Repair works for high-voltage motors and generators wrap conductive corona tape round the straight legs of new stator coils. Done by hand, the laps wander and each coil ties up two people. They need a semi-automatic corona taping machine that one operator loads, watches and unloads. It must tape both legs without the coil being taken out and turned by hand.

The coils are closed loops and must not be marked or dropped, even if air or power fails. The operator starts the tape by hand, so nothing near the hands may run without consent. A stop must be in reach at both ends and at the controls. Tape dust conducts and settles everywhere. The owners' fitters have plain workshop tools and do the servicing.

The maker is a small special-machine builder. Its long mill takes work up to 3 m long and 300 mm high, and there is no money for patterns or dies.

| Need | Target or limit |
|---|---|
| Volume | 5 machines a year |
| Coil length over the noses | 1,000 to 1,800 mm |
| Straight leg | 600 to 1,400 mm, starting 200 mm from each nose |
| Section of leg and nose | 10 to 30 mm high, 20 to 65 mm wide |
| Leg to the line through the noses | 200 to 320 mm |
| Coil mass | to 30 kg, centre of gravity to 150 mm off that line |
| Tape rolls | 25 mm wide, 40 mm core, to 90 mm outside |
| Tape cover | half-lapped, tension about 25 N, adjustable |
| Wrapping time, 1,400 mm leg | 25 s at most |
| Length; height | 3.6 m; 2.5 m at most |
| Mass | 1,300 kg at most |
| Supply | 220 V three-phase, 3 kW; air at 5 bar |
| Selling price | about €90,000 |

The designer's answer:

**What the coil asks**

A closed coil cannot be threaded through a closed ring, so the taping ring needs a gap. Three working figures follow:

- Each end holds half a coil. With its centre of gravity 150 mm off the axis, turning takes 15 × 9.81 × 0.15 = 22 N m.
- A leg 320 mm out sweeps about 355 mm round the nose line.
- Two tapes at 25 N, pulling at a 65 × 30 leg's corner (36 mm), ask 2 × 25 × 0.036 = 1.8 N m of the ring.

**Moving the tape past the coil**

1. *The head travels and the coil stays.* A coil of 1,800 mm moving 1,400 mm through a fixed head sweeps 3,200 mm before any clamps are added. With them it passes 3.6 m. A carriage on a fixed bed keeps the machine to 3,200 mm over its wings.

2. *Two reels, half a turn apart.* One 25 mm tape, half-lapped, advances 12.5 mm a turn. At 200 rpm a 1,400 mm leg then takes 34 s. Two tapes advance 25 mm a turn and take 17 s, and they balance each other.

3. *Servos only where every cycle needs them.* Feed, cross slide, ring, two spindles and two overhead traverses make seven. Head height, head swivel, coil length and the two overhead booms are set by hand once per coil type. The price aim decides this: five more servo axes would only save setting time.

**A bed that the mill can reach**

4. *Loose deck on a welded frame.* The frame is too tall for the mill. The 3,000 × 700 × 20 mm S235 deck is therefore milled alone, then shimmed level and bolted to lugs on a frame of 4 mm wall tube. The post wings take the length past 3 m, so they are welded on after milling. A 40 mm deck would add 3.0 × 0.7 × 0.02 × 7,850 = 330 kg and bring the machine to about 1,380 kg, over the limit.

5. *Carriage.* Size 25 profile rails stand 220 mm apart. The parked head stands 200 mm behind the rear rail. If all of the roughly 70 kg acted there, the front blocks would be pulled up by 70 × 9.81 × 200 / 220 = 620 N. Profile rails hold against lift; plain rollers would not. The saddle is aluminium, about 10 kg; in steel it would be 30 kg.

6. *Feed.* A 400 W servo with a 10:1 gearhead and a 17 mm radius pinion gives 1.27 × 10 / 0.017 = 747 N before losses, and is rated at 700 N. Stopping 70 kg from 300 mm/s in 5 mm takes 630 N. The right limit sensor and a buffer ride on the sliding station, so they hold at every coil length.

7. *Cross slide.* It moves 420 mm on a 20 × 5 ball screw: 0.64 × 2π / 0.005 = 804 N before losses, rated 700 N. Parked and square to the bed, the head's nose is about 50 mm behind the farthest leg.

**A ring with a piece missing**

8. *Two driving pinions.* The gap takes about 40° out of the teeth, so a single pinion would lose drive once a turn. Two idlers 50° apart, kept in step by one drive gear, always leave one in mesh. The motor gives 1.27 × 5 × 2 = 12.7 N m before losses, rated 11 N m. It is of the high-inertia form, as are the spindles' motors: a light rotor would be hard to keep steady against the ring or a coil.

9. *Six grooved rollers.* Gap and ramps take 46° of the track. The two lowest rollers are 47° apart, so the gap never frees both. The ring and rollers are 42CrMo4, because the track's ramped ends run onto the rollers each turn.

10. *The mouth.* The gap is 60 mm, and laminate guides narrow the way in to 58 mm. That leaves 14 mm above and below a level 30 mm leg, and about 6 mm if a 65 mm wide one is tilted by 16°.

11. *Tension.* A spring presses a rubber-faced wheel onto a cork washer. At 16.7 mm long it gives (19.5 − 16.7) × 24.7 N/mm = 69 N. A self-locking nut sets it.

12. *Height.* A 50 mm column slides ±50 mm in an iron sleeve on an M12 jack screw, which holds without a brake.

**Holding and turning the coil**

13. *Spindles.* They stand 620 mm above the deck, clear of the 355 mm sweep. An 80:1 gearhead gives 0.64 × 80 = 51 N m before losses, rated 40 N m against the 22 N m needed. Two 7207 bearings on each spindle carry the coil. The gearhead's shaft has play in the bore and drives through its key alone.

14. *Jaws.* A 50 mm air cylinder rated at 880 N works through a 55:62 lever, so the pad presses with about 780 N. Rubber pads protect the nose, and two adjustable cheeks carry the torque. The cheeks have 3 mm pads too, as their bare anodised aluminium could mark the nose. Half a coil acts 178 mm from the arm's heel, and the arm's two M8 screws sit 12 mm from it. They carry 147 × 178 / 12 = 2.2 kN, or 1.1 kN each, before the clamp's own weight and the turning torque.

15. *If supplies fail.* Spindle motors have brakes. Pilot check valves hold the jaws, lifts and grippers. They sit at the valves and must move to the cylinders, or a burst hose could drop the coil. Where they and their pilot tubes go on the turning clamps, and at gripper ports only 12 mm apart, must be worked out.

**Carrying a long leg**

16. *Supports from above.* Props on the deck would stand in the saddle's path, which runs from 60 to 770 mm back. Two trolleys on a beam lower acetal shoes whose toes reach 10 mm under the leg, so its weight doesn't hang on friction. Each lift is rated at 340 N for a 74 N share of the leg, or at most 147 N while the other is up, besides its gripper's weight. It rises to let the head pass.

17. *Stroke.* A 300 mm stroke puts the top at 2,235 mm. A 600 mm one would reach 2,535 mm.

18. *Cranked posts.* The beam must stand behind the parked head's lifting eye. Straight posts there would need a base about 285 mm deeper. Posts that lean back 290 mm keep their feet on the 700 mm base.

19. *Beam.* With both trolleys and their loads (43 kg) at mid-span, the bare 100 × 80 × 5 tube sags about 0.6 mm over 2,900 mm. The welded rail strip reduces this.

**Dust, leads and stops**

20. Drives and controls sit in the base behind locked doors. Membrane entries seal the leads that rise through the deck to the bed and stations. The end panels' cable grommets have membranes too, and a 5 mm filter mat lies behind the first door's vent, as both would otherwise stand open to dust. The filter fan blows inward, so that air leaves by the doors' 2 mm gaps. Five cable chains serve the carriage, cross slide, right station and trolleys. Station hoses hang in loops that allow half a turn each way.

21. Three stop buttons act on a two-channel safety relay. The seven drives have torque only while a three-position pedal is held in the middle, and for 0.3 s of braking after that; the air valves lose their supply at once. If the pedal covered the ring alone, feed, spindles and jaws could move without consent. Its 4.2 m lead, whose slack lies under the base, serves both ends: round the front, the left spindle is 0.24 + 0.28 + 2.84 = 3.36 m from the lead's gland.

**Making five a year**

- Frame, posts and columns: sawn tube and laser-cut plate, welded. No patterns are needed.
- Beam: straightened after welding, then its rail seat is milled.
- Panels, doors, console box and lid: laser-cut DC01, folded where needed with inside radii equal to the sheet thickness.
- Saddle, cross plate, housings: milled 6061. The saddle's edges and rail seats are cut in one set-up, which squares the ball screw.
- Ring and gears: turned, hobbed and hardened. The ring's gap is open outward, so a cutter can pass through.
- Shafts, pins, rollers: turned; the column sleeve is turned from iron.
- Bought: rails, racks, ball screw, gear motors, cylinders, bearings, chains and controls.

**Assembly and service**

1. Weld the frame, bolt down the deck, fit the feet.
2. Fit the backplate, then its control gear, panels and doors.
3. Add rails, racks, trays and chains.
4. Fit the saddle with its feed drive, then the cross table with its screw.
5. Build the head stand and ring head on the bench. Press the axle pins in before the ring motor covers them.
6. Fit the stations, then spindles and jaws. Glue the cheeks' pads on before the cheeks are bolted down.
7. Raise the portal and add the trolleys.
8. Connect the console, pedal, air and leads; test every stop.

A pump oils the carriage blocks and rack. The other guide blocks, the column and the ring gears have grease nipples.

**Check against the brief**

| Target | Verdict |
|---|---|
| 5 a year | Met: no dedicated tooling |
| Coil length | Met: jaw tips set 806 to 1,906 mm apart |
| Straight leg | Travel met, 1,700 mm. Taping right up to the left end bend is missed: the ring reaches about 60 mm past the tape's edge, but a 65 mm wide leg that bends in by 200 mm over 200 mm leaves the 120 mm bore after (120 − 65) / 2 = 27.5 mm. The reels must lay the tape nearer the ring's far face, or the buyer must allow 30 mm or more to stay bare; both ends are then to be tested. Support is limited, see below |
| Section | Met at the jaws: 8 to 48 high, and 18 to 72 − 6 = 66 wide between the cheeks' pads, to be tried on a 65 mm nose. The shoes take 16 to 72 wide; a 65 × 30 leg tilted by 16° fills 71 of that, to be tested |
| Leg offset | Met: shoes serve 120 to 365 mm |
| 30 kg coil | Met at the drive: 22 of 40 N m; the jaws' grip on small noses is to be tested |
| Rolls | Met: 100 mm flanges |
| Half lap, 25 N | Pitch met, 25 mm a turn for two tapes; tension, and the tape's lie on small legs, to be tested, the latter with steeper reel plates, see below |
| 25 s | 17 s of wrapping; to be tested with the supports lifting |
| Length, height | Met: 3,273 mm over the left wing and the air unit's shelf, without the loose console and leads; 2,235 mm |
| Mass | Met by estimate, 1,050 kg; to be weighed |
| Supply | Met: motors total 1.6 kW and the 24 V supply gives 0.15 kW, which leaves 1.25 of the 3 kW for losses; air at 5 bar |
| Coil held, unmarked | Missed if a hose bursts, until the check valves sit at the cylinders. The rest is to be tested, also how long the jaws hold on trapped air once the pedal cuts their valves |
| Consent and stops | Stops and consent provided, to be tested: the pedal's relay cuts all seven drives after 0.3 s and the air valves at once, and its 4.2 m lead covers the 3.36 m to the left spindle |
| One operator, both legs | Both legs met: spindles turn ±180°. Loading a 30 kg coil alone is missed: there is no lifting aid, and 30 kg is too much for one person to lift to 1,330 mm. A hoist with soft slings is needed; its place and price must be worked out, and loading with it tested |
| Dust | To be tested; the doors have open 2 mm gaps, which only the fan's outward draught keeps clear of dust. The cabinet's cooling, with the mat behind the vent, must be checked |
| Servicing with plain tools | To be tested; the ring's axle pins and several bearings are press fits |
| Price | Not costed: parts and hours must be priced against the €90,000; hand-set axes, welded frame and bought drives serve it |

**Weak spots, still open**

- The ring has no guard, so safety there rests on the pedal. A clear hinged cover round ring and reels, with a hole for the tape sensor's beam, must cut the ring's torque when opened; how close to the end bends the head can then tape, and whether the parked cover clears the turning coil, must be worked out.
- The right support cannot reach the left part of the bed. Legs under about 970 mm have one support, and none while it is up for the head. How far they then sag must be worked out, or the right trolley's reach extended.
- The shoes' ledges stop 25 mm above the spindles' axis. The spindles must turn a flat coil's leg up to meet them, by as much as 16°, and how it then rests is to be tested.
- Reel plates are bent to a fixed 10°, so the tape's angle to the ring cannot be set. At 25 mm a turn a 65 × 30 leg asks 7.5° and a 20 × 10 one 23°: small legs need plates with a steeper bend, or a joint that can be set.
- The feed's rating leaves only 6% for losses, and must be worked out again with those of gearhead and rack. Stopping can draw on the 2,000 N peak.
- Nearly 1 m of each of the right station's rails goes unused and should be left off. The station's lock bears on painted deck: it needs a bare steel strip there, and its hold must be worked out.
- The traverse motors are heavy for 100 W, at 1.9 kg each; lighter ones should be chosen.
- The outer rings of the spindle and ball screw bearing pairs may have up to 0.5 mm of end play, which shims must take up.

To the buyer: the model that follows doesn't have the ring's cover, the check valves at the cylinders or the hoist yet. All three hold up its release, as do the open points above.

design.py (build123d, millimetres) builds the pieces and their assembly, and ends with product, the parts list, where each made piece names the folder of its shop programs. Part 1 of 7:

FILE: design.py
"""Semi-automatic corona taping machine for stator coils.

X runs along the bed, Y from the cabinet's front face to the back, Z up from the floor.
"""

import math
from collections import defaultdict

from build123d import *


UP, DOWN, LEFT, RIGHT, FRONT, BACK = (0, 0, 1), (0, 0, -1), (-1, 0, 0), (1, 0, 0), (0, -1, 0), (0, 1, 0)
STANDING = (Align.CENTER, Align.CENTER, Align.MIN)
HANGING = (Align.CENTER, Align.CENTER, Align.MAX)
CENTRE = [(0, 0)]


def grid(xs, ys):
    return [(x, y) for x in xs for y in ys]


def pair(half, middle=0):
    return (middle - half, middle + half)


def row(count, pitch, middle=0):
    return [middle + (k - (count - 1) / 2) * pitch for k in range(count)]


def square(side, centres=CENTRE):
    return [p for x, y in centres for p in grid(pair(side / 2, x), pair(side / 2, y))]


def polar(radius, angles, centre=(0, 0)):
    return [(centre[0] + radius * math.cos(math.radians(a)), centre[1] + radius * math.sin(math.radians(a))) for a in angles]


def level(points, z):
    return [(x, y, z) for x, y in points]


def mirrored(points):
    """An outline's upper half, completed about the x axis."""
    return [*points, *[(x, -y) for x, y in reversed(points)]]


# ---------------------------------------------------------------- sizes

# Screws: ISO 261 pitches, ISO 273 clearance holes, counterbores (diameter, depth) for ISO 4762 heads
PITCH = {3: 0.5, 4: 0.7, 5: 0.8, 6: 1, 8: 1.25, 10: 1.5, 12: 1.75, 20: 2.5}
CLEAR = {3: 3.4, 4: 4.5, 5: 5.5, 6: 6.6, 8: 9, 10: 11, 12: 13.5, 20: 22}
SINK = {4: (8, 4.5), 5: (9.5, 5.5), 6: (11, 7), 8: (14, 9)}
CAP_HEAD = {3: (5.5, 2.5), 4: (7, 3), 5: (8.5, 4), 6: (10, 5), 8: (13, 6), 10: (16, 8), 12: (18, 10)}  # diameter, key
BUTTON_HEAD = {3: (5.7, 1.65, 2), 4: (7.6, 2.2, 2.5), 5: (9.5, 2.75, 3), 6: (10.5, 3.3, 4)}  # ISO 7380: diameter, height, key
CLINCH = {3: (4.2, 6.3, 1.5), 4: (5.4, 7.9, 2), 6: (8.7, 11, 4)}  # self-clinching nuts: hole, body, height
DIAGONALS = (45, 135, 225, 315)
TIGHT = 0.03  # a reamed press fit's interference
PLAY = 0.05  # a running fit's clearance, off the shaft
BUSH_OVER = 0.03  # a bought bush brings its own oversize to an H7 hole
EDGE_BREAK = 0.3  # on the cut edges of plates and panels that a hand meets

# Base
BASE_L, BASE_D, BASE_Z = 3000, 700, 120
DECK_Z, DECK_T = 710, 20
SEAT_DEPTH = 1  # milled seats give the rails a shoulder
TUBE, TUBE_WALL = 75, 4
SILL_H, HEADER_H = 50, 100
SILL_TOP = BASE_Z + SILL_H
FRAME_TOP = DECK_Z - DECK_T
HEADER_Z = FRAME_TOP - HEADER_H
BAY = 735
BAY_X = row(4, BAY)
UPRIGHT_X = [(TUBE - BASE_L) / 2, *row(3, BAY), (BASE_L - TUBE) / 2]
FRAME_Y = (TUBE / 2, BASE_D - TUBE / 2)
PAD, PAD_T = 95, 20
WING_W, WING_Y = 100, (125, 700)
WING_GUSSET_Y, WING_GUSSET_T, WING_GUSSET_H = (350, 520), 10, 70
DECK_LUG, DECK_LUG_T = 50, 12  # the deck is milled loose, then shimmed level and bolted to the welded frame
DECK_LUGS = grid([x for bay in BAY_X for x in pair(184, bay)], pair((BASE_D - DECK_LUG) / 2 - TUBE, BASE_D / 2))

# Panels and doors; x from the middle of a bay
PANEL_T, SHEET_T, END_T, BRACKET_T = 2, 1.5, 3, 4
PANEL_Z = (135, 630)
PANEL_SCREW_X, PANEL_SCREW_Z = row(5, 174), (153, 610)
PANEL_HOLE = 5.5  # for flanged M4 screws, with room for the tolerance of a welded frame
OPENING_W, OPENING_Z = 640, (172, 588)
DOOR_GAP = 2
DOOR_W, DOOR_H, DOOR_D = (OPENING_W - 3 * DOOR_GAP) / 2, OPENING_Z[1] - OPENING_Z[0] - 2 * DOOR_GAP, 25
DOOR_PIVOT = (20, 15)  # from the door's edge and from its face
PIVOT_X, PIVOT_Y = OPENING_W / 2 - DOOR_GAP - DOOR_PIVOT[0], DOOR_PIVOT[1] - PANEL_T
DOOR_AJAR, DOOR_SWING, VENTED_DOOR_SWING = 34, 111, 107
HANDLE_X, HANDLE_CUT = DOOR_W - 83, (22, 96)
DOOR_POST = (40, 20, 2)
LOCK_Y, LOCK_D, CAM_L, CAM_T, CAM_Z = 36, 16, 78, 4, DOOR_D + DOOR_POST[1] + 0.1  # each cam laps 14 behind the door post
VENT_AT, VENT_SIZE = (108, 132), (184, 116)
VENT_SCREWS = grid(pair(85), pair(51))
END_SCREWS = grid(pair((BASE_D - TUBE) / 2), (220, 380, 540))
END_GLAND_Z, POST_CABLE_Y, AIR_GLAND_Y, GLAND_H, CABLE_WAY = 520, 590, (270, 305, 340), 35, 50
FAN_AT, FAN_PITCH = (60, 330), 105  # 120 mm fan
ISOLATOR_AT, ISOLATOR_PITCH, ISOLATOR_DEPTH, END_EARTH_AT = (70, 400), 48, 60, (-10, 400)
CONDUIT_D, CONDUIT_Y, CONDUIT_Z, PEDAL_GLAND_Y = 20, (170, 230), 215, 120
GLANDS = [(y - BASE_D / 2, CONDUIT_Z) for y in CONDUIT_Y]
SMALL_GLANDS = [(PEDAL_GLAND_Y - BASE_D / 2, CONDUIT_Z), *[(y - BASE_D / 2, END_GLAND_Z) for y in AIR_GLAND_Y]]
SHELF_SIZE, SHELF_Y, SHELF_Z = (170, 130), 145, 500
SHELF_SCREWS = grid(pair(45), [-34])
AIR_UNIT_X, AIR_PORT_Z, AIR_UNIT_SCREWS = 30, 82, grid([0], pair(48))

# Profile rails: width, height, waist, screw, counterbore and its depth
RAIL_25, RAIL_15, RAIL_PITCH = (23, 22, 16.6, 6, 11, 9), (15, 15, 11, 4, 7.5, 5.3), 60
# Their blocks: length, steel length, width, height over the rail's seat, gap below, hole pitch, thread and its depth
BLOCK_25, BLOCK_15 = (84, 58, 48, 40, 5.5, 35, 6, 8), (61.4, 39.4, 34, 28, 4.3, 26, 4, 5)
BED_RAIL_L, CROSS_RAIL_L = 2260, 700
RAIL_Z = DECK_Z - SEAT_DEPTH
SLIDE_Z, SLIDE_T = RAIL_Z + BLOCK_25[3], 20
SLIDE_TOP = SLIDE_Z + SLIDE_T
BUFFER_D, BUFFER_L, BUFFER_OFF = 20, 20, 24
CARRIAGE_BUFFER_D, CARRIAGE_BUFFER_Y = 30, -20  # one on each station, facing the saddle's edge
NIPPLE_L, NIPPLE_DROP = 7, 6  # a guide block's lubrication port, from its end and from its top

# Racks and pinions
RACK_MODULE, RACK_TEETH, RACK_SIDE = 2, 320, 24
RACK_L = RACK_TEETH * math.pi * RACK_MODULE
RACK_SCREWS = grid(row(16, 125), [-12])
PINION_TEETH, PINION_FACE, PINION_L, PINION_HUB = 17, 22, 33, 28
PINION_R = RACK_MODULE * PINION_TEETH / 2
PINION_LIFT, PINION_SCREW_Z = 2, 27.5
BACKLASH = 0.15

# Size 60 planetary gearheads and servo flanges; key to DIN 6885
GEAR_PILOT, GEAR_SCREW_R, SHAFT_D, SHAFT_L, SHAFT_COLLAR = 40, 26, 14, 45, 5
KEY_W, KEY_PROUD, KEYWAY_DEPTH = 5, 2, 2.3
KEY_TOP = SHAFT_D / 2 + KEY_PROUD
SERVO_PILOT, SERVO_SCREWS = 50, polar(35, DIAGONALS)
ANGLE_BOX, ANGLE_AXIS, TRAVERSE_AXIS = 62, 78, 106  # bevel box, and its input's height over the flange
FEED_GEAR_D, FEED_PILOT, FEED_SCREW_R, FEED_SHAFT_D, FEED_SHAFT_L, FEED_COLLAR = 70, 52, 31, 16, 36, 8  # the feed's is a size 70
SPINDLE_GEAR_L = 122
SOCKET_H, SOCKET_BACK = 12, (50, 16)  # power and encoder sockets, from a motor's tail

# Carriage and cross slide; x from the carriage's middle
CARRIAGE_X, CARRIAGE_RANGE = 118, (-1200, 500)
CARRIAGE_RAIL_X, CARRIAGE_RAIL_Y = -130, (230, 450)
CARRIAGE_BLOCKS = grid(pair(85), CARRIAGE_RAIL_Y)
CARRIAGE_RACK = (-280, 388)  # rack and pinion
FEED_AT = (-150, CARRIAGE_RACK[1] - PINION_R)
SADDLE_W, SADDLE_Y = 260, (60, 770)
SADDLE_WING_X, SADDLE_WING_Y = 220, 600
SADDLE_TOOLING = grid(pair(52), (100, 730))  # holes that hold it on the mill
FEED_PLATE, FEED_POCKET, FEED_PLATE_SCREW_Y = (78, 104, 30), 16, pair(43)  # the gearhead is sunk, so that its shaft runs right through the pinion
FEED_AXIS, FEED_PINION_L = 90, FEED_SHAFT_L - FEED_COLLAR + 0.5
GUARD_GAP, GUARD_BORE, GUARD_SCREWS = 3, 42, grid(pair(14), [-27])  # from a pinion whose rack lies toward +y
FEED_GUARD_SCREWS = grid(pair(10), [-32])
OVERTRAVEL, HOME_OFF, BRAKING = 5, 50, 15  # the limits trip at least the braking way before the buffers; the carriage stops in 5
SADDLE_END = CARRIAGE_X + CARRIAGE_RANGE[0] - SADDLE_W / 2
LIMITS = grid((SADDLE_END - OVERTRAVEL, SADDLE_END + HOME_OFF), [289])  # left limit and home; the right limit rides on the station
LIMIT_GAP, LIMIT_SCREWS = 2.5, grid([0], pair(20))
OILER_AT, OILER_SIZE, OILER_SCREWS = (153, 497), (50, 32, 14), grid([18], pair(9))  # under the saddle's wing
OIL_INLET, OIL_OUTLETS = (OILER_AT[0] - 16, OILER_AT[1]), row(5, 6, OILER_AT[1])
HEAD_Y, CROSS_RANGE = 630, (-400, 20)
CROSS_RAIL_X, CROSS_RAIL_Y = pair(85), sum(SADDLE_Y) / 2
CROSS_BLOCKS = grid(CROSS_RAIL_X, pair(55))
CROSS_Z, CROSS_SIZE = SLIDE_TOP - SEAT_DEPTH + BLOCK_25[3], (224, 200)
CROSS_TOP = CROSS_Z + SLIDE_T
SCREW_Z, SCREW_D, SCREW_LEAD = SLIDE_TOP + 20, 20, 5
NUT_D, NUT_SCREWS, NUT_BRACKET_T = 36, polar(23.5, DIAGONALS), 15  # DIN 69051 flanged nut
NUT_BRACKET_SCREWS = grid(pair(22), [CROSS_Z + SLIDE_T / 2 - SCREW_Z])
CROSS_BUFFER_D, CROSS_BUFFER_L, BUFFER_SPACER_L = 25, 15, 35  # one each way; they meet the screw supports just past the range
BUFFER_SPACER_AT = (0, NUT_BRACKET_SCREWS[0][1])
SUPPORT_T, SUPPORT_LIP, SUPPORT_SCREWS = 20, 2, grid(pair(45), [SLIDE_Z + SLIDE_T / 2 - SCREW_Z])
SCREW_FLOAT = 4  # between the front bearing and its lip
SADDLE_EARTH_AT, LUG_L = (126, 470), 20
LANTERN_L, SCREW_BEARING_D, COUPLING_Z, COUPLING_SCREWS = 60, 32, 11, grid([10.5], (5.5, 29.5))

# Cable chains
TRAY_W, BED_TRAY_W, TRAY_H, CROSS_TRAY_H, TRAY_WALL = 70, 90, 35, 20, 3
BED_TRAY_X, BED_TRAY_Y, BED_TRAY_FEED = (-1285, 1400), 560, -1170
BED_TRAY_SCREWS, BED_CHAIN_SCREWS = (-1255, 1180, 1370), (-1075, -1045)  # none where the chain rolls
BED_TRAY_FAR_SCREWS, BED_TRAY_FAR_HOLE = BED_TRAY_SCREWS[1:], 8  # wide holes under large washers take up the tray's tolerance and growth
CROSS_TRAY_X, CROSS_TRAY_Y, CROSS_CHAIN_Y, CROSS_TRAY_SCREWS = 180, (50, 520), (250, 500), (355, 475)
CHAIN_W, BED_CHAIN_W, CHAIN_H, CHAIN_WALL, CHAIN_PITCH = 56, 80, 25, 2.5, 30
BED_CHAIN_REACH, CROSS_CHAIN_REACH = 470, 370
TOW_T, TOW_REACH, TOW_SCREWS = 20, 82, grid([0], pair(10))
BED_TOW_X, CROSS_TOW_X = 163, CROSS_TRAY_X - TOW_REACH
BED_CHAIN_X = (-1090, CARRIAGE_X + BED_TOW_X + TOW_REACH + BED_CHAIN_REACH)
# Diameters of the leads that pass each cable entry in the deck, in the order in which they lie in their chain
RIGHT_LEADS, BED_LEADS = (4, 4, 6, 6, 5, 7), (4, 4, 7, 5, 4, 4, 7, 5, 7, 5)
LEFT_LEADS, CROSS_LEADS = (*RIGHT_LEADS, 4, 4, 4, 4), BED_LEADS[:4]
POST_LEADS = (7, 5, 6, 6)  # through each end panel, in a square
ENTRY_L, ENTRY_SKIN = 20, 4

# Head stand; x and y from the column
STAND_Z, STAND_SIZE, STAND_TUBE, STAND_T, STAND_H = 866, (165, 215), (150, 200, 5), 12, 102
STAND_TOP = STAND_Z + STAND_H
STAND_SCREWS = grid(pair(60), pair(84))
TAPE_SENSOR_X, TAPE_SENSOR_SCREWS = 22, grid([0], pair(14))
TAPE_SENSOR_H, TAPE_SENSOR_DEPTH, TAPE_LENS_D, TAPE_LENS_OUT = 18, 28, 8, 22  # the lens stands clear of the stand's top
TAPE_SENSOR_AIM = 2.25  # the beam passes between the reels' discs at every height of the head
TAPE_SENSOR_SEAT = Pos(TAPE_SENSOR_X, -STAND_TUBE[1] / 2, 0) * Rot(0, TAPE_SENSOR_AIM, 0) * Location(Plane.XZ)  # from the wall's middle
CLAMP_AT, CLAMP_SCREWS, CLAMP_EYES, CLAMP_EYE_Z = (25, 935), grid(pair(20), [0]), ((0, 7.2), (-9, 5.2), (9, 4.2)), 14  # cable clamp
SLEEVE_D, SLEEVE_H, SLEEVE_SCREWS = 88, 83, polar(34.5, DIAGONALS)
COLUMN_D, COLUMN_L, SPIGOT_D, SPIGOT_THREAD = 50, 170, 25, 16
LIFT_RANGE, SWIVEL_RANGE = 50, 15
SWIVEL_SET = -8  # as parked; 0 is square to the bed
DOG_D, DOG_Z, DOG_SLOT = 8.5, 45, (8.6, 110, 4.5)  # an ISO 4028 dog point keys the column to its sleeve
LIFT_Z, LIFT_T = STAND_TOP + SLEEVE_H + LIFT_RANGE, 12
SKIRT_SIZE, SKIRT_WALL, SKIRT_H = (100, 160), 4, 62
ROD_D, RODS, JACK_AT = 10, grid(pair(36), [-62]), (0, -60)
JACK_D, JACK_JOURNAL, JACK_END_D, JACK_END_L, JACK_THREAD_Z = 12, 9, 8, 14, (-200, -81)
JACK_KNOB_Z, JACK_PIN_D, JACK_PIN_Z = LIFT_T + 0.2, 3, 7
SLEEVE_NIPPLE_ANGLE, SLEEVE_NIPPLE_Z = 115, 25
FOOT_T = 12
FOOT_TOP = LIFT_Z + LIFT_T + FOOT_T
SWIVEL_LOCK_R, SWIVEL_LOCK_ANGLE = 50, 70

# Ring head; its plates lie with x to the back and y up, from the ring's axis
RING_Z, HOUSING_X = 1370, -35
PLATE_T, RIM_T, COVER_T, RIM_W = 12, 20, 6, 18
HOUSING = [(-130, 205), (70, 205), (290, 70)]
HOUSING_SCREWS = mirrored([(-121, 105), (-121, 196), (67, 196), (281, 65)])
NECK_Y, NECK_SCREW_Y = (-34, 62), row(4, 24, 14)
KNEE_T, KNEE_H, KNEE_SCREWS = 16, 38, grid(row(3, 24, 14), [27])  # a steel block backs the plate's neck
EYE_X, EYE_W, EYE_H, EYE_D = -6, 44, 50, 22  # the lifting eye stands over the ring, and passes between the raised, open shoes
HANDLE_REACH = 110  # of the swivel knob, up the plate's rear edge
MOUTH, RING_MOTOR_DIP = 64, 30
MOUTH_FLARE_X, MOUTH_FLARE, GUIDE_PROUD = -108, 42, 3  # the work guides' ramps stand proud of all metal
RING_MODULE, RING_TEETH, RING_BORE, RING_GAP = 2.5, 80, 120, 60
RING_FLARE_X, RING_FLARE = -86, 25  # the gap widens so that it ends between two teeth
RING_TRACK, RING_SHOULDER, RING_BOSS, RING_FACE = 186, 193, 180, 44
RING_RAMP = [*polar(RING_TRACK / 2, [157]), *polar(RING_TRACK / 2 - 0.7, [162])]  # leads each track's end onto the rollers
TRACK_Z, SHOULDER_Z, TEETH_Z = (1, 19), (4.5, 15.5), (5, 15)
GEAR_TEETH, IDLER_ANGLE = 40, 24.9  # at this angle all four gears mesh at once
IDLERS = polar(RING_MODULE * (RING_TEETH + GEAR_TEETH) / 2, pair(IDLER_ANGLE))
DRIVE_AT = (IDLERS[0][0] + math.sqrt((RING_MODULE * GEAR_TEETH) ** 2 - IDLERS[0][1] ** 2), 0)
ROLLER_D, ROLLER_CHAMFER, ROLLER_ANGLES = 54, 0.5, (58, -58, 105, -105, 148, -148)
ROLLER_GROOVE_D, ROLLER_GROOVE_Z, AXLE_D = 33, (SHOULDER_Z[0] - 0.1, SHOULDER_Z[1] + 0.1), 10
BEARING_SEAT_D, BEARING_LIP_D = 25.99, 23  # a light press for 6000 bearings
ROLLERS = polar((RING_TRACK + ROLLER_D) / 2, ROLLER_ANGLES)
PINNED_ROLLERS, SET_ROLLERS = ROLLERS[:4], ROLLERS[4:]  # the front two are pushed against the ring and bolted
GUIDE_T, GUIDE_SCREWS = 50, [(-118, 78), (-78, 78)]
INDEX_AT = (0, -76)  # senses the gap going by
REEL_PLATE_T, REEL_BEND_X, REEL_BEND_R, REEL_TILT = 5, 28, 6, 10
REEL_PLATE_SCREWS = [(49, 61), (65, 43)]
REEL_AT, WHEEL_AT, TAPE_IDLER_AT = (-5, 100), (-78, 58), (-52, 54)  # the idler lays the tape 215 degrees round the wheel
REEL_D, TAPE_W, TAPE_CORE = 100, 25, 40
ROLL_Z, KEEPER_THREAD, KEEPER_PITCH, KEEPER_H = REEL_PLATE_T + 7, 36, 1.5, 11
REEL_PIN, TENSION_STUD = (10, 22, 38), (8, 48, 70)  # diameter, plain length, whole length
WHEEL_W, WHEEL_D, WHEEL_BORE, WHEEL_FLANGE_T, TYRE_D, FRICTION_T = 31, 24, 8.2, 5, 30, 1.5
TAPE_IDLER_L, TAPE_IDLER_BORE = 35, 6.2
DRAG_AT, DRAG_NOSE = (-40, 100), 1  # a spring plunger presses the reel's flange with 12 N, which keeps about 2 N in the tape
SPRING_WIRE, SPRING_D, SPRING_COILS, SPRING_FITTED, SPRING_FREE = 2, 15, 3, 16.7, 19.5  # 70 N on the washers gives 25 N in the tape

# Clamping stations; x inboard from the upright's outer face, y from the spindle
STATION_X, STATION_Y, SPINDLE_Z = (-1357, 1017), 110, 1330
STATION_RANGE = (-1000, 100)
STATION_RAIL_X, STATION_RAIL_Y = 280, pair(70, STATION_Y)
STATION_BLOCKS = grid(pair(45), pair(70))
STATION_RACK = (245, 112)
KNOB_AT, KNOB_BUSH_D, STATION_LOCK_AT = (125, STATION_Y - STATION_RACK[1] + PINION_R), 20, (124, -42)
STATION_NOSE, STATION_LIMIT_AT = 142, (128, -70)
LIMIT_DOG_T, LIMIT_DOG_GAP, LIMIT_DOG_SCREWS = 6, 1.5, grid((-60, -15), [0])  # from the saddle's right edge
LIMIT_DOG_AT = (SADDLE_WING_X, STATION_Y - STATION_LIMIT_AT[1])
STATION_TOW_AT, STATION_CHAIN_W, STATION_CHAIN_REACH = (-120, -97), 50, 80  # the right station's chain
STATION_TRAY_W, STATION_TRAY_X, STATION_TRAY_Y = 60, (500, 1380), STATION_Y - STATION_TOW_AT[1] + TOW_REACH
STATION_TRAY_FEED, STATION_TRAY_SCREWS, STATION_CHAIN_SCREWS = 580, (520, 1355), (675, 705)
STATION_CHAIN_X = (660, STATION_X[1] - STATION_TOW_AT[0] + STATION_CHAIN_REACH)
STATION_FOOT, STATION_FOOT_T, STATION_SCREWS = (180, 200), 15, grid(pair(78), pair(89))
FOOT_DOWEL_D, FOOT_DOWELS = 8, grid([72], pair(35))  # keep the two spindles in line once the columns are shimmed upright
COLUMN_Z, COLUMN_TOP, COLUMN_SIZE, COLUMN_WALL, COLUMN_CAP_T = SLIDE_TOP + STATION_FOOT_T, 1155, (80, 150), 8, 10
FACE_T, FACE_W, FACE_TOP = 20, 170, 1378
HOUSING_SIDE, HOUSING_L, HOUSING_PITCH, BEARING_COVER_T = 90, 49, 70, 6
HOUSING_SEAT_X, DOWEL_D, DOWEL_L, HOUSING_DOWELS = FACE_T - SEAT_DEPTH, 6, 18, grid(pair(38.5), [0])  # seat, dowels and pilot are cut in one set-up
SPINDLE_D, SPINDLE_PITCH, SPINDLE_RELIEF_D, SPINDLE_BEARING_D = 35, 1.5, 20, 72  # 7207 bearings and a KM7 nut
NOSE_D, NOSE_X = 60, (76, 108)
ARM_X, ARM_TOP, ARM_T, ARM_W, TIP_X, TIP_W = 84, -15, 20, 70, 284, 116
ARM_SCREWS = grid([96], pair(17))
JAW_CYLINDER_X, JAW_CYLINDER_PITCH, JAW_STROKE = 145, 46.5, 40  # ISO 21287, bore 50
JAW_PIVOT, JAW_T = (200, 33), 10
JAW_TAIL = JAW_PIVOT[0] - JAW_CYLINDER_X
JAW_SWING = 2 * math.degrees(math.atan(JAW_STROKE / 2 / JAW_TAIL))
ROD_END, CLEVIS_T, CLEVIS_L, CLEVIS_SHANK, CLEVIS_FORK = 8, 20, 52, 20, JAW_T + 0.3
CLEVIS_PIN_D, CLEVIS_PIN_X, CLEVIS_SLOT = 10, 40, (8, 10.2)  # the slot's length between centres and its width
JAW_PAD, JAW_PAD_X, JAW_BUSH_D, JAW_SPACER_BORE = (40, 18, 6), 62, 12, 10.2
JAW_LUG_AT, JAW_SHOE_T, JAW_SHOE_H, JAW_FORK = (JAW_PAD_X, -19), 4, 11, JAW_T + 1.2  # the shoe rocks, so that the pads lie flat on noses 8 to 48 high
JAW_SHOE_RANGE = (-41, 45)
PIVOT_POST_T, PIVOT_POST_GAP, PIVOT_POST_SCREW_X = 12, 32, (196, 222)
CHEEK_T, CHEEK_X, CHEEK_TOP, CHEEK_SCREW_X = 20, 236, 30, (246, 270)
CHEEK_PAD_T = 3
CHEEK_GAP, CHEEK_GAPS, CHEEK_SINK = 30, (JAW_PAD[1] + 2 * CHEEK_PAD_T, 72), (17, 11)  # between the cheeks' metal: as set, and from least to most
STAY_T, STAY_SCREW_X, JAW_SENSOR_AT = 6, (136, 154), (238, 65)
DUCT_SIDE, DUCT_WALL, DUCT_Y, DUCT_Z, DUCT_SCREW_Z = 25, 2, 55, (880, 1060), (905, 1035)
BOX_AT, BOX_TILT, BOX_SIZE, BOX_PANEL_T = (-46, -125, 895), 10, (76, 175, 58), 1
BOX_SCREWS, BOX_LUG_SCREWS = grid([0], (30, 160)), [(48, -52), (98, -44)]
JUNCTION_Z, JUNCTION_SIZE, JUNCTION_GLAND_Z, JUNCTION_SCREWS = 1062, (80, 62), 44, grid(pair(48), [-22])
VALVE_SCREWS, VALVE_PORT_Z, VALVE_H = grid([0], pair(44)), 19, 62
REGULATOR_AT, REGULATOR_SCREWS, REGULATOR_SIDE = (50, 882), grid(pair(23), [0]), 34

# Portal
POST_X, POST_W, POST_D, POST_WALL = 1548, 80, 100, 4
POST_Y, LEG_PITCH = 450, 150
CRANK, CRANK_ANGLE, KNEE_Z = 290, 35, 1005
UPPER_KNEE_Z = KNEE_Z + CRANK / math.tan(math.radians(CRANK_ANGLE))
SLANT_L = CRANK / math.sin(math.radians(CRANK_ANGLE))
POST_FOOT_T, POST_CAP_T, WEB_T = 15, 20, 6
POST_SCREWS = grid(pair(30), (POST_Y - 75, POST_Y + LEG_PITCH + 75))
BEAM_Y, BEAM_Z, BEAM_W, BEAM_H, BEAM_WALL, STRIP_T = POST_Y + CRANK, 1638, 100, 80, 5, 10
BEAM_TOP = BEAM_Z + BEAM_H + STRIP_T
BEAM_PAD, BEAM_PAD_T, BEAM_PAD_X, BEAM_SCREW_PITCH = 80, 10, 1450, 50
BEAM_SCREW_X, BEAM_SCREW_Y = pair(BEAM_SCREW_PITCH / 2, BEAM_PAD_X), pair(BEAM_SCREW_PITCH / 2)
NAME_PLATE, NAME_PLATE_X, NAME_PLATE_SCREW_X = (275, 64), 1320, pair(130)
LUG_X, LUG_T, LUG_REACH = (-1340, -1010, -505, 20, 100, 615, 1340), 12, 165
BEAM_TRAY_L = 2760

# Overhead units; x from the right guide block
TRAVERSE_X, TRAVERSE_RANGE = (-254, 457), ((-650, 350), (-400, 600))
BEAM_RAIL_Y, BEAM_RAIL_Z, BEAM_RACK = BEAM_Y - 25, BEAM_TOP - SEAT_DEPTH, (30, BEAM_Y + 45)
TROLLEY_X, BEAM_STOP, BEAM_STOP_Y, BEAM_STOP_SCREWS = (-138, 40), (40, 20, 41), BEAM_Y - 4, grid(pair(11), [0])
BEAM_STOPS = [(x + travel[k] + TROLLEY_X[k] + (2 * k - 1) * (BUFFER_L + 2 * OVERTRAVEL + BEAM_STOP[0] / 2), BEAM_STOP_Y)
              for k, (x, travel) in enumerate(zip(TRAVERSE_X, TRAVERSE_RANGE))]  # met while the pinions are still in mesh
TROLLEY_Z, TROLLEY_T = BEAM_RAIL_Z + BLOCK_15[3], 12
TROLLEY_TOP = TROLLEY_Z + TROLLEY_T
TROLLEY_BLOCKS = grid((-62, 0), [BEAM_RAIL_Y])
TRAVERSE_AT, TROLLEY_VALVE_AT = (-45, BEAM_RACK[1] + PINION_R), (-112, 752)
TOW_ARM_AT, TOW_ARM_W, TOW_ARM_DROP, TOW_ARM_SCREWS = (-112, 838), 24, 38, grid([0], (-19, -30))
BEAM_CHAIN_W, BEAM_CHAIN_L, BEAM_CHAIN_REACH, BEAM_CHAIN_LANES = 26, 1010, 215, pair(18.5)
BEAM_CHAIN_X = [x + sum(travel) / 2 + TOW_ARM_AT[0] + hand * BEAM_CHAIN_REACH for x, travel, hand in zip(TRAVERSE_X, TRAVERSE_RANGE, (1, -1))]
BEAM_CHAIN_SCREW_X = (-490, -460)
BEAM_CHAIN_SCREWS = [(middle + hand * x, lane) for middle, lane, hand in zip(BEAM_CHAIN_X, BEAM_CHAIN_LANES, (1, -1)) for x in BEAM_CHAIN_SCREW_X]
GUIDE_ROD_D, GUIDE_BUSH_D, GUIDE_BUSH_L = 20, 25, 40
SHOES_AT, SHOES_SETTING = (-30, 470), (-240, 5)  # the boom is drawn forward for narrower coils
BOOM, BOOM_X, BOOM_Y, BOOM_SCREW_Y = (30, 50), 33, (100, 550), (115, 150, 185)  # from the shoes
BOOM_CLAMP_Y, BOOM_CLAMP_T, BOOM_CLAMP_H, BOOM_CLAMP_SCREWS = (682, 750), 20, 68, grid(pair(24), [0])
BOOM_CLAMPS = grid([SHOES_AT[0] + BOOM_X], BOOM_CLAMP_Y)
BOOM_STOP_Y = BOOM_CLAMP_Y[1] + (BOOM_CLAMP_T + CAP_HEAD[6][0]) / 2 - SHOES_AT[1] - SHOES_SETTING[0]
LIFT_MOUNT_T, LIFT_CYLINDER_X, LIFT_GUIDE_X, LIFT_STROKE, LIFT_CYLINDER_PITCH = 20, 10, -27, 300, 32.5  # bore 32, holes to ISO 15552
LIFT_MOUNT_TOP, LIFT_PILOT = TROLLEY_TOP + BOOM[1] + LIFT_MOUNT_T, 30.2
GRIPPER, GRIPPER_JAW, GRIPPER_STROKE, GRIPPER_PORT_Y = (62, 174, 31), (54, 44, 10), 40, (45, 57, 69)  # the stroke is each jaw's
SHOE_BLOCK_X, SHOE_BLOCK_H, SHOE_BLOCK_Z = (-44, 35), 35, LIFT_MOUNT_TOP - 66
GUIDE_ROD_SCREW_Z = (8, 27)
SHOE_T, SHOE_H, SHOE_FOOT = 15, 83, 22
SHOE_X, SHOE_FACE, SHOE_SCREW_Y = (pair(19), [0]), 8, (29.5, 39.5)  # two shoes in front and one behind; y from a jaw's inner end
SHOE_PLATE_T, SHOE_PLATE_SCREW_X, SHOE_PLATE_SCREW_Z = 4, pair(17), (15, -12)

# Console
CONSOLE_AT, CONSOLE_TURN, CONSOLE_TILT = (1015, -495), -53, 30
COIL_AT, COIL_R = (1660, -30), (180, 120, 175)  # the conduit lies in three turns
PEDAL_AT, PEDAL_TURN, PLUG_AT = (1180, -80), -80, (1700, 480)
DISC_D, DISC_T, DISC_Z, DISC_FEET = 400, 12, 22, polar(172, range(40, 360, 90))
PEDESTAL, PEDESTAL_TOP, RIB_T = 100, 820, 6
DESK, DESK_Y = (310, 330, 112), -18
LID_RIM, LID_HINGE_Y, LID_SCREW_Y, LID_SCREW_DROP = 18, pair(132), pair(60), 11
SCREEN_AT, SCREEN_SIZE, SCREEN_CUT, SCREEN_SCREWS = (0, 28), (244, 196), (218, 180), grid(pair(116), pair(70))
HINGE_LEAF_X = (-7.2, -4.2)  # from the hinge's pin
HINGE_SCREWS = [(HINGE_LEAF_X[1], -11, z) for z in (-16.5, -5.5)]
SCREEN_DEPTH, CONTACT_DEPTH = 42, 48
DESK_BUTTONS, BUTTON_HOLE = grid(row(4, 55), [-116]), 22.5  # IEC 60947-5-1

# Control gear, on a backplate behind the two left bays; x and height from the plate's middle
BACKPLATE_AT, BACKPLATE_SIZE, BACKPLATE_T = (-BAY, 380), (1500, 400), 4
BACKPLATE_SCREW_Z = pair(170)
DRIVE_X, DRIVE_Z, DRIVE_SCREWS = row(7, 75, -400), 90, grid([0], pair(82))
DRIVE_DEPTH, DRIVE_PLUGS, UNIT_H, MANIFOLD_H = 147, (-50, -10, 40), 40, 32
DEVICE_SIZES = {"PLC": (260, 90, 85), "Safety relay": (45, 95, 110), "Pedal relay": (23, 95, 110), "Breaker": (54, 85, 75), "Drive breaker": (54, 85, 75),
                "Control breaker": (36, 85, 75), "Contactor": (45, 80, 90), "Terminals": (150, 50, 48), "Fuse terminals": (60, 70, 60)}
SUPPLY_AT, FILTER_AT, UNIT_SCREWS = (200, 90), (470, 90), grid(pair(88), [0])
DIN_AT, DIN_L, DIN_SCREW_X = grid(pair(350), [-135]), 620, pair(300)  # EN 60715 top-hat rail
TRUNK_Z, TRUNK_L, TRUNK_SCREW_X = -35, 1300, row(4, 400)  # leaves 30 for the wires above the devices and below the drives
MANIFOLD_AT, MANIFOLD_SCREWS, MANIFOLD_PORTS, EARTH_AT = (650, 90), grid([0], pair(62)), row(5, 22), (685, -150)
DECK_EARTH_AT = (-600, 500)  # under the deck


# ---------------------------------------------------------------- features

def block(xs, ys, zs, mode=Mode.ADD):
    with Locations((sum(xs) / 2, sum(ys) / 2, sum(zs) / 2)):
        Box(abs(xs[1] - xs[0]), abs(ys[1] - ys[0]), abs(zs[1] - zs[0]), mode=mode)


def disc(d, z0, z1, points=CENTRE, mode=Mode.ADD):
    with Locations(*level(points, z0)):
        Cylinder(d / 2, z1 - z0, align=STANDING, mode=mode)


def facing(point, way):
    return Location(Plane(origin=point, z_dir=way))


def boss(d, height, points, way):
    with Locations(*[facing(p, way) for p in points]):
        Cylinder(d / 2, height, align=STANDING)


def drilled(d, depth, points, way=UP):
    """Holes into a face that looks toward `way`."""
    with Locations(*[facing(p, way) for p in points]):
        Cylinder(d / 2, depth, align=HANGING, mode=Mode.SUBTRACT)


def through(d, points=CENTRE):
    with Locations(*points):
        Hole(d / 2)


def tapped(d, depth, points, way=UP):
    """Blind threads; the tap drill goes three pitches further."""
    drilled(d, depth, points, way)
    drilled(round(d - PITCH[d] + 0.01, 1), depth + 3 * PITCH[d], points, way)


def reamed(d, depth, points, way=UP):
    """Blind dowel holes; the drill goes further than the reamer."""
    drilled(d, depth, points, way)
    drilled(round(d) - 0.2, depth + 3, points, way)


def sunk(d, points, z, way=UP):
    """Through holes for cap screws, counterbored from the face at z."""
    through(CLEAR[d], points)
    drilled(*SINK[d], level(points, z), way)


def lead_in(part, d, zs, size=0.5):
    """Chamfers the circular edges of diameter d at the heights zs."""
    circles = part.edges().filter_by(GeomType.CIRCLE)
    chamfer([e for e in circles if e.is_closed and abs(2 * e.radius - d) < 0.005 and any(abs(e.arc_center.Z - z) < 0.005 for z in zs)], size)


def outline(points, corner=0):
    turn = sum(a[0] * b[1] - a[1] * b[0] for a, b in zip(points, [*points[1:], points[0]]))
    with BuildSketch() as sketch:
        Polygon(*(points if turn > 0 else points[::-1]), align=None)
        if corner:
            fillet(sketch.vertices(), corner)
    return sketch.sketch


def oblong(xs, ys, corner=0):
    return outline([(xs[0], ys[0]), (xs[1], ys[0]), (xs[1], ys[1]), (xs[0], ys[1])], corner)


def centred(size, corner=0, at=(0, 0)):
    return oblong(pair(size[0] / 2, at[0]), pair(size[1] / 2, at[1]), corner)


def hexagon(flats):
    return outline(polar(flats / math.sqrt(3), range(0, 360, 60)))


def octagon(side, cut):
    a, b = side / 2, side / 2 - cut
    return outline(mirrored([(a, b), (b, a), (-b, a), (-a, b)]))


def box_section(w, h, wall):
    with BuildSketch() as sketch:
        RectangleRounded(w, h, 1.5 * wall)
        RectangleRounded(w - 2 * wall, h - 2 * wall, 0.5 * wall, mode=Mode.SUBTRACT)
    return sketch.sketch


def channel_section(w, h, wall):
    return outline([(-w / 2, h), (-w / 2, 0), (w / 2, 0), (w / 2, h), (w / 2 - wall, h), (w / 2 - wall, wall), (wall - w / 2, wall), (wall - w / 2, h)])


def prism(sketch, start, end, plane=Plane.XY, mode=Mode.ADD):
    """Extrudes a sketch between two offsets from its plane."""
    extrude(plane.offset(start) * sketch, amount=end - start, dir=plane.z_dir, mode=mode)


def mitre(z, angle, keep):
    """A saw cut through the z axis that rises toward +y."""
    split(bisect_by=Plane(Location((0, 0, z), (angle, 0, 0))), keep=keep)


def flange(a, b, t, leg, angle=90, radius=None):
    """Folds a flange up from the edge a to b of a sheet lying from z = 0 to t; the sheet is on the edge's left."""
    r = radius or t
    along = (Vector(b) - Vector(a)).normalized()
    turns = (-90, angle / 2 - 90, angle - 90)
    inner, outer = polar(r, turns, (0, t + r)), polar(r + t, turns, (0, t + r))
    with BuildSketch() as section:
        with BuildLine():
            ThreePointArc(*inner)
            ThreePointArc(*outer)
            Line(inner[0], outer[0])
            Polyline(inner[2], *polar(leg, [angle], inner[2]), *polar(leg, [angle], outer[2]), outer[2])
        make_face()
    across = Plane(origin=Vector(a), x_dir=along.cross(Vector(UP)), z_dir=-along)
    extrude(across * section.sketch, amount=math.dist(a, b), dir=along)


def tray(xs, ys, depth, t):
    """A sheet with its four edges folded up; the sizes are outside ones."""
    x0, x1, y0, y1 = xs[0] + 2 * t, xs[1] - 2 * t, ys[0] + 2 * t, ys[1] - 2 * t
    corners = [(x0, y0), (x1, y0), (x1, y1), (x0, y1)]
    prism(outline(corners), 0, t)
    for a, b in zip(corners, [*corners[1:], corners[0]]):
        flange(a, b, t, depth - 2 * t)


def gear_outline(module, teeth):
    """Involute teeth of 20 degrees, the first one on +x."""
    pitch_r = module * teeth / 2
    base_r, root_r, tip_r = pitch_r * math.cos(math.radians(20)), pitch_r - 1.25 * module, pitch_r + module

    def involute(r):
        pressure = math.acos(min(base_r / r, 1))
        return math.tan(pressure) - pressure

    def flank(r, tooth, side):
        half = (math.pi * module / 2 - BACKLASH) / (2 * pitch_r) + involute(pitch_r) - involute(r)
        return polar(r, [360 * tooth / teeth + side * math.degrees(half)])[0]

    edges = []
    for k in range(teeth):
        for side in (-1, 1):
            edges.append(Edge.make_three_point_arc(*[flank(r, k, side) for r in (max(base_r, root_r), pitch_r, tip_r)]))
            if base_r > root_r:
                edges.append(Edge.make_line(flank(root_r, k, side), flank(base_r, k, side)))
        edges.append(Edge.make_three_point_arc(flank(tip_r, k, -1), *polar(tip_r, [360 * k / teeth]), flank(tip_r, k, 1)))
        edges.append(Edge.make_line(flank(root_r, k, 1), flank(root_r, k + 1, -1)))
    return Face(Wire(edges))


def keyed_bore(z0, z1, d=SHAFT_D):
    disc(d, z0, z1, mode=Mode.SUBTRACT)
    block((0, round(d) / 2 + KEYWAY_DEPTH), pair(KEY_W / 2), (z0, z1), Mode.SUBTRACT)


def rail_holes(length, middle=0):
    return row(int((length - 20) // RAIL_PITCH) + 1, RAIL_PITCH, middle)


def chain_screws(width):
    return grid([0], pair(20 if width > BEAM_CHAIN_W else 5))


def lanes(leads, width):
    """Spreads leads of these diameters across a chain, with equal gaps."""
    inner = width - 2 * CHAIN_WALL
    gap = (inner - sum(leads)) / (len(leads) + 1)
    return [(k + 1) * gap + sum(leads[:k]) + (d - inner) / 2 for k, d in enumerate(leads)]


def entry_seats(leads):
    """Where the leads pierce a cable entry, in three staggered rows."""
    return [((-2, -11, 7)[k % 3], y) for k, y in enumerate(row(len(leads), 33 / (len(leads) + 0.5)))]


def shifted(points, to, turn=1):
    """A pattern moved to a place; turn = -1 sets it the other way round."""
    return [(to[0] + turn * x, to[1] + turn * y) for x, y in points]


# ---------------------------------------------------------------- parts list

S235, DC01, C45, CRMO = "mild steel S235", "steel DC01", "steel C45", "alloy steel 42CrMo4"
ALU, ALU_SHEET, ALU_SECTION = "aluminium 6061-T6", "aluminium 5052-H32", "aluminium 6063-T6"
CREAM, BLACK, BLUE, GREY, AMBER = "#dcdcd2 paint", "#1b1b20 paint", "#1f3c78 paint", "#4c5256 paint", "#d8952a paint"
BRIGHT, BLACKENED, ZINC = "anodised aluminium", "blackened steel", "zinc steel"
pieces = {}


def made(name, material, finish, **more):
    def listed(function):
        pieces[name] = {"folder": function.__name__.removeprefix("make_"), "material": material, "finish": finish, **more}
        return function
    return listed


def bought(name, sold_as, material, finish, grams, **more):
    def listed(function):
        pieces[name] = {"bought": sold_as, "material": material, "finish": finish, "grams": grams, **more}
        return function
    return listed


def threads(d, depth, points, way=UP, male=False, pitch=None):
    """A bought part's threads, which start at the points and run against `way`."""
    return [{"male": male, "d": d, "pitch": pitch or PITCH[d], "from": list(p), "to": [c - depth * w for c, w in zip(p, way)]} for p in points]


# ---------------------------------------------------------------- base

def long_tube(height, screw_z, pivot_z, pivot_way):
    """A tube the length of the base, tapped for panels and door pivots."""
    prism(Pos(0, height / 2) * box_section(TUBE, height, TUBE_WALL), *pair(BASE_L / 2), Plane.YZ)
    drilled(4, TUBE_WALL, [(bay + x, -TUBE / 2, screw_z) for bay in BAY_X for x in PANEL_SCREW_X], FRONT)
    drilled(4, TUBE_WALL, [(x, PIVOT_Y - TUBE / 2, pivot_z) for bay in BAY_X for x in pair(PIVOT_X, bay)], pivot_way)


@made("Sill", S235, CREAM)
def make_sill():
    with BuildPart() as sill:
        long_tube(SILL_H, PANEL_SCREW_Z[0] - BASE_Z, SILL_H, UP)
        drilled(CLEAR[20], TUBE_WALL, [(x, 0, 0) for x in UPRIGHT_X], DOWN)
    return sill.part


@made("Header", S235, CREAM)
def make_header():
    with BuildPart() as header:
        long_tube(HEADER_H, PANEL_SCREW_Z[1] - HEADER_Z, 0, DOWN)
    return header.part


@made("Upright", S235, CREAM)
def make_upright():
    with BuildPart() as upright:
        prism(box_section(TUBE, TUBE, TUBE_WALL), 0, HEADER_Z - SILL_TOP)
        drilled(4, TUBE_WALL, [(0, -TUBE / 2, BACKPLATE_AT[1] + z - SILL_TOP) for z in BACKPLATE_SCREW_Z], FRONT)
        for way in (LEFT, RIGHT):  # end panels
            drilled(4, TUBE_WALL, [(way[0] * TUBE / 2, 0, z - SILL_TOP) for _, z in END_SCREWS[:3]], way)
    return upright.part


@made("Lower tie", S235, CREAM)
def make_lower_tie():
    with BuildPart() as tie:
        prism(box_section(TUBE, SILL_H, TUBE_WALL), *pair(BASE_D / 2 - TUBE))
    return tie.part


@made("Upper tie", S235, CREAM)
def make_upper_tie():
    with BuildPart() as tie:
        prism(box_section(TUBE, TUBE, TUBE_WALL), *pair(BASE_D / 2 - TUBE))
    return tie.part


@made("Door post", S235, CREAM)
def make_door_post():
    """A pair of doors shuts on it, and their cams reach behind it."""
    with BuildPart() as post:
        prism(box_section(*DOOR_POST), 0, HEADER_Z - SILL_TOP)
    return post.part


@made("Deck lug", S235, CREAM)
def make_deck_lug():
    with BuildPart() as lug:
        prism(centred((DECK_LUG, DECK_LUG), 2), 0, DECK_LUG_T)
        through(CLEAR[10])  # for M8, with room for the tolerance of a welded frame
    return lug.part


@made("Foot pad", S235, CREAM)
def make_foot_pad():
    with BuildPart() as pad:
        prism(centred((PAD, PAD), 3), 0, PAD_T)
        through(20)
    return pad.part


@made("Floor sheet", DC01, CREAM)
def make_floor_sheet():
    with BuildPart() as floor:
        prism(centred((BASE_L - TUBE, BASE_D - TUBE - 20)), 0, SHEET_T)
        for x, y in grid(UPRIGHT_X, pair((BASE_D - TUBE) / 2)):
            prism(centred((TUBE + 12, TUBE + 12), 4, (x, y)), 0, SHEET_T, mode=Mode.SUBTRACT)
    return floor.part


BED_RAILS = [*grid([STATION_RAIL_X], STATION_RAIL_Y), *grid([CARRIAGE_RAIL_X], CARRIAGE_RAIL_Y)]
STATION_REACH = STATION_BLOCKS[-1][0] + (BLOCK_25[0] + BUFFER_D) / 2
BUFFERS = [(STATION_X[1] + end + reach, STATION_RAIL_Y[0] + BUFFER_OFF) for end, reach in zip(STATION_RANGE, pair(STATION_REACH))]
DECK_FEEDS = [(-1400, 270), (STATION_TRAY_FEED, STATION_TRAY_Y), (BED_TRAY_FEED, BED_TRAY_Y)]  # cable ways
PUMP_AT, PUMP_SCREWS = (-1530, 195), grid([0], pair(50))


@made("Deck", S235, CREAM)
def make_deck():
    with BuildPart() as deck:
        prism(oblong(pair(BASE_L / 2), (0, BASE_D)), 0, DECK_T)
        fillet(deck.edges().filter_by(Axis.Z).group_by(Axis.Y)[0], 2)  # the front corners
        for seat in BED_RAILS:
            prism(centred((BED_RAIL_L + 20, RAIL_25[0] + 1), 9, (seat[0], seat[1] + 0.5)), DECK_T - SEAT_DEPTH, DECK_T, mode=Mode.SUBTRACT)
        through(6, [(x, y) for middle, y in BED_RAILS for x in rail_holes(BED_RAIL_L, middle)])
        through(6, [*shifted(RACK_SCREWS, CARRIAGE_RACK, -1), *shifted(RACK_SCREWS, STATION_RACK, -1), *BUFFERS])
        through(8, shifted(STATION_SCREWS, (STATION_X[0], STATION_Y)))
        through(5, [*grid(BED_TRAY_SCREWS + BED_CHAIN_SCREWS, [BED_TRAY_Y]), *grid(STATION_TRAY_SCREWS + STATION_CHAIN_SCREWS, [STATION_TRAY_Y])])
        through(5, [p for at in LIMITS for p in shifted(LIMIT_SCREWS, at)])
        through(CABLE_WAY, DECK_FEEDS)
        tapped(6, 12, level([DECK_EARTH_AT], 0), DOWN)
        tapped(8, 13, level(DECK_LUGS, 0), DOWN)
    return deck.part

def wing(side):
    """Carries a post beyond the deck's end, and lies on two gussets; its butt weld to the deck goes into a ground vee and is dressed flush."""
    front, rear = WING_Y
    prism(outline([(0, front), (side * 45, front), (side * 45, 260), (side * WING_W, 345), (side * WING_W, rear), (0, rear)]), 0, DECK_T)
    post = side * (POST_X - BASE_L / 2)
    through(12, shifted(POST_SCREWS, (post, 0)))
    through(CABLE_WAY, [(post, POST_CABLE_Y)])


@made("Left wing", S235, CREAM)
def make_left_wing():
    with BuildPart() as plate:
        wing(-1)
        through(5, shifted(PUMP_SCREWS, (PUMP_AT[0] + BASE_L / 2, PUMP_AT[1])))
    return plate.part


@made("Right wing", S235, CREAM)
def make_right_wing():
    with BuildPart() as plate:
        wing(1)
    return plate.part


@made("Wing gusset", S235, CREAM)
def make_wing_gusset():
    with BuildPart() as gusset:
        prism(outline([(0, 0), (0, -WING_GUSSET_H), (15, -WING_GUSSET_H), (WING_W - 15, -10), (WING_W - 15, 0)]), *pair(WING_GUSSET_T / 2))
    return gusset.part


@made("Surround", DC01, CREAM)
def make_surround():
    with BuildPart() as surround:
        prism(oblong(pair(BAY / 2 - 1), PANEL_Z, 2), 0, PANEL_T)
        prism(oblong(pair(OPENING_W / 2), OPENING_Z, 1), 0, PANEL_T, mode=Mode.SUBTRACT)
        through(PANEL_HOLE, grid(PANEL_SCREW_X, PANEL_SCREW_Z))
    return surround.part


@made("Rear panel", DC01, CREAM)
def make_rear_panel():
    with BuildPart() as panel:
        prism(oblong(pair(BAY / 2 - 1), PANEL_Z, 2), 0, PANEL_T)
        through(PANEL_HOLE, grid(PANEL_SCREW_X[::2], PANEL_SCREW_Z))
    return panel.part


def end_panel(side):
    """Seen from outside, x from the middle of the base's end."""
    across = lambda y: side * (y - BASE_D / 2)
    prism(oblong(pair(BASE_D / 2), (BASE_Z, FRAME_TOP - 6), 2), 0, END_T)
    for y in WING_GUSSET_Y:
        block(pair(12, across(y)), (FRAME_TOP - WING_GUSSET_H - 5, FRAME_TOP), (0, END_T), Mode.SUBTRACT)
    through(PANEL_HOLE, END_SCREWS)
    through(44, [(across(POST_CABLE_Y), END_GLAND_Z)])


@made("Left end panel", DC01, CREAM)
def make_left_end_panel():
    with BuildPart() as panel:
        end_panel(-1)
        through(114, [FAN_AT])
        through(CLINCH[4][0], square(FAN_PITCH, [FAN_AT]))
    return panel.part


@made("Right end panel", DC01, CREAM)
def make_right_end_panel():
    with BuildPart() as panel:
        end_panel(1)
        through(32.3, GLANDS)
        through(12.3, SMALL_GLANDS)
        through(46, [ISOLATOR_AT])
        through(CLINCH[4][0], square(ISOLATOR_PITCH, [ISOLATOR_AT]))
        through(6, [END_EARTH_AT])
        through(CLINCH[6][0], shifted(SHELF_SCREWS, (SHELF_Y - BASE_D / 2, SHELF_Z)))
    return panel.part


def door_leaf():
    """Lies on its face, the pivot edge at x = 0; turned over, it serves the other hand."""
    tray((0, DOOR_W), pair(DOOR_H / 2), DOOR_D, SHEET_T)
    prism(centred(HANDLE_CUT, 2, (HANDLE_X, 0)), 0, SHEET_T, mode=Mode.SUBTRACT)
    drilled(5.3, DOOR_H, [(DOOR_PIVOT[0], DOOR_H / 2, DOOR_PIVOT[1])], BACK)


@made("Door", DC01, CREAM)
def make_door():
    with BuildPart() as door:
        door_leaf()
    return door.part


@made("Vented door", DC01, CREAM)
def make_vented_door():
    at = (VENT_AT[0], -VENT_AT[1])
    with BuildPart() as door:
        door_leaf()
        prism(centred((VENT_SIZE[0] - 30, VENT_SIZE[1] - 20), 4, at), 0, SHEET_T, mode=Mode.SUBTRACT)
        through(CLINCH[3][0], shifted(VENT_SCREWS, at))
    return door.part


@made("Vent panel", DC01, GREY)
def make_vent_panel():
    with BuildPart() as vent:
        prism(centred(VENT_SIZE, 2), 0, SHEET_T)
        with BuildSketch():
            with GridLocations(52, 8, 3, 12):
                SlotOverall(46, 3)
        extrude(amount=SHEET_T, mode=Mode.SUBTRACT)
        through(CLEAR[3], VENT_SCREWS)
    return vent.part


@bought("Filter mat", "self-adhesive nylon filter mat 5 thick, cut to 184 x 116", "pa6", "white plastic", 4)
def make_filter_mat():
    """Lies behind the vent, inside the door; its holes clear the clinch nuts."""
    with BuildPart() as mat:
        prism(centred(VENT_SIZE, 2), 0, 5)
        through(8, VENT_SCREWS)
    return mat.part


@made("Shelf", S235, CREAM)
def make_shelf():
    """Lies on its top, the wall side at x = 0."""
    with BuildPart() as shelf:
        tray((0, SHELF_SIZE[0]), pair(SHELF_SIZE[1] / 2), 26, BRACKET_T)
        block((0, BRACKET_T), pair(SHELF_SIZE[1] / 2 - 2 * BRACKET_T), (26, 60))
        drilled(CLEAR[6], BRACKET_T, [(0, y, -z) for y, z in SHELF_SCREWS], LEFT)
        through(4, shifted(AIR_UNIT_SCREWS, (AIR_UNIT_X, 0)))
    return shelf.part


@made("Drip tray", DC01, CREAM)
def make_drip_tray():
    with BuildPart() as pan:
        tray(pair(58), pair(66), 36, SHEET_T)
        through(CLEAR[5], PUMP_SCREWS)
    return pan.part


@made("Bed tray", ALU_SECTION, BLUE)
def make_bed_tray():
    with BuildPart() as channel:
        prism(channel_section(BED_TRAY_W, TRAY_H, TRAY_WALL), *BED_TRAY_X, Plane.YZ)
        through(CLEAR[5], grid(BED_TRAY_SCREWS[:1] + BED_CHAIN_SCREWS, [0]))
        through(BED_TRAY_FAR_HOLE, grid(BED_TRAY_FAR_SCREWS, [0]))
        through(CABLE_WAY, [(BED_TRAY_FEED, 0)])
    return channel.part


@made("Station tray", ALU_SECTION, BLACK)
def make_station_tray():
    with BuildPart() as channel:
        prism(channel_section(STATION_TRAY_W, CROSS_TRAY_H, TRAY_WALL), *STATION_TRAY_X, Plane.YZ)
        through(CLEAR[5], grid(STATION_TRAY_SCREWS + STATION_CHAIN_SCREWS, [0]))
        through(CABLE_WAY, [(STATION_TRAY_FEED, 0)])
    return channel.part


# ---------------------------------------------------------------- portal

POST_Z, CAP_Z = DECK_Z + POST_FOOT_T, BEAM_Z - POST_CAP_T


def post_tube(length, start, end):
    prism(box_section(POST_W, POST_D, POST_WALL), -POST_D, length + POST_D)
    mitre(0, start, Keep.TOP)
    mitre(length, end, Keep.BOTTOM)


@made("Lower post tube", S235, CREAM)
def make_lower_post_tube():
    with BuildPart() as tube:
        post_tube(KNEE_Z - POST_Z, 0, -CRANK_ANGLE / 2)
    return tube.part


@made("Slanted post tube", S235, CREAM)
def make_slanted_post_tube():
    with BuildPart() as tube:
        post_tube(SLANT_L, CRANK_ANGLE / 2, CRANK_ANGLE / 2)
    return tube.part


@made("Upper post tube", S235, CREAM)
def make_upper_post_tube():
    with BuildPart() as tube:
        post_tube(CAP_Z - UPPER_KNEE_Z, -CRANK_ANGLE / 2, 0)
    return tube.part


@made("Post web", S235, CREAM)
def make_post_web():
    """Fills the gap between a post's two legs; x from the front leg's middle."""
    near, far, skew = POST_D / 2, LEG_PITCH - POST_D / 2, POST_D / 2 * math.tan(math.radians(CRANK_ANGLE / 2))
    knee, upper, top = KNEE_Z - POST_Z, UPPER_KNEE_Z - POST_Z, CAP_Z - POST_Z
    with BuildPart() as web:
        prism(outline([(near, 0), (far, 0), (far, knee + skew), (far + CRANK, upper + skew), (far + CRANK, top),
                       (near + CRANK, top), (near + CRANK, upper - skew), (near, knee - skew)]), *pair(WEB_T / 2))
    return web.part


@made("Post foot", S235, CREAM)
def make_post_foot():
    with BuildPart() as foot:
        prism(oblong(pair(48), (POST_Y - 95, POST_Y + LEG_PITCH + 95), 3), 0, POST_FOOT_T)
        through(CLEAR[12], POST_SCREWS)
        through(CABLE_WAY, [(0, POST_CABLE_Y)])
    return foot.part


CAP_SCREWS = grid([POST_X - x for x in BEAM_SCREW_X], BEAM_SCREW_Y)
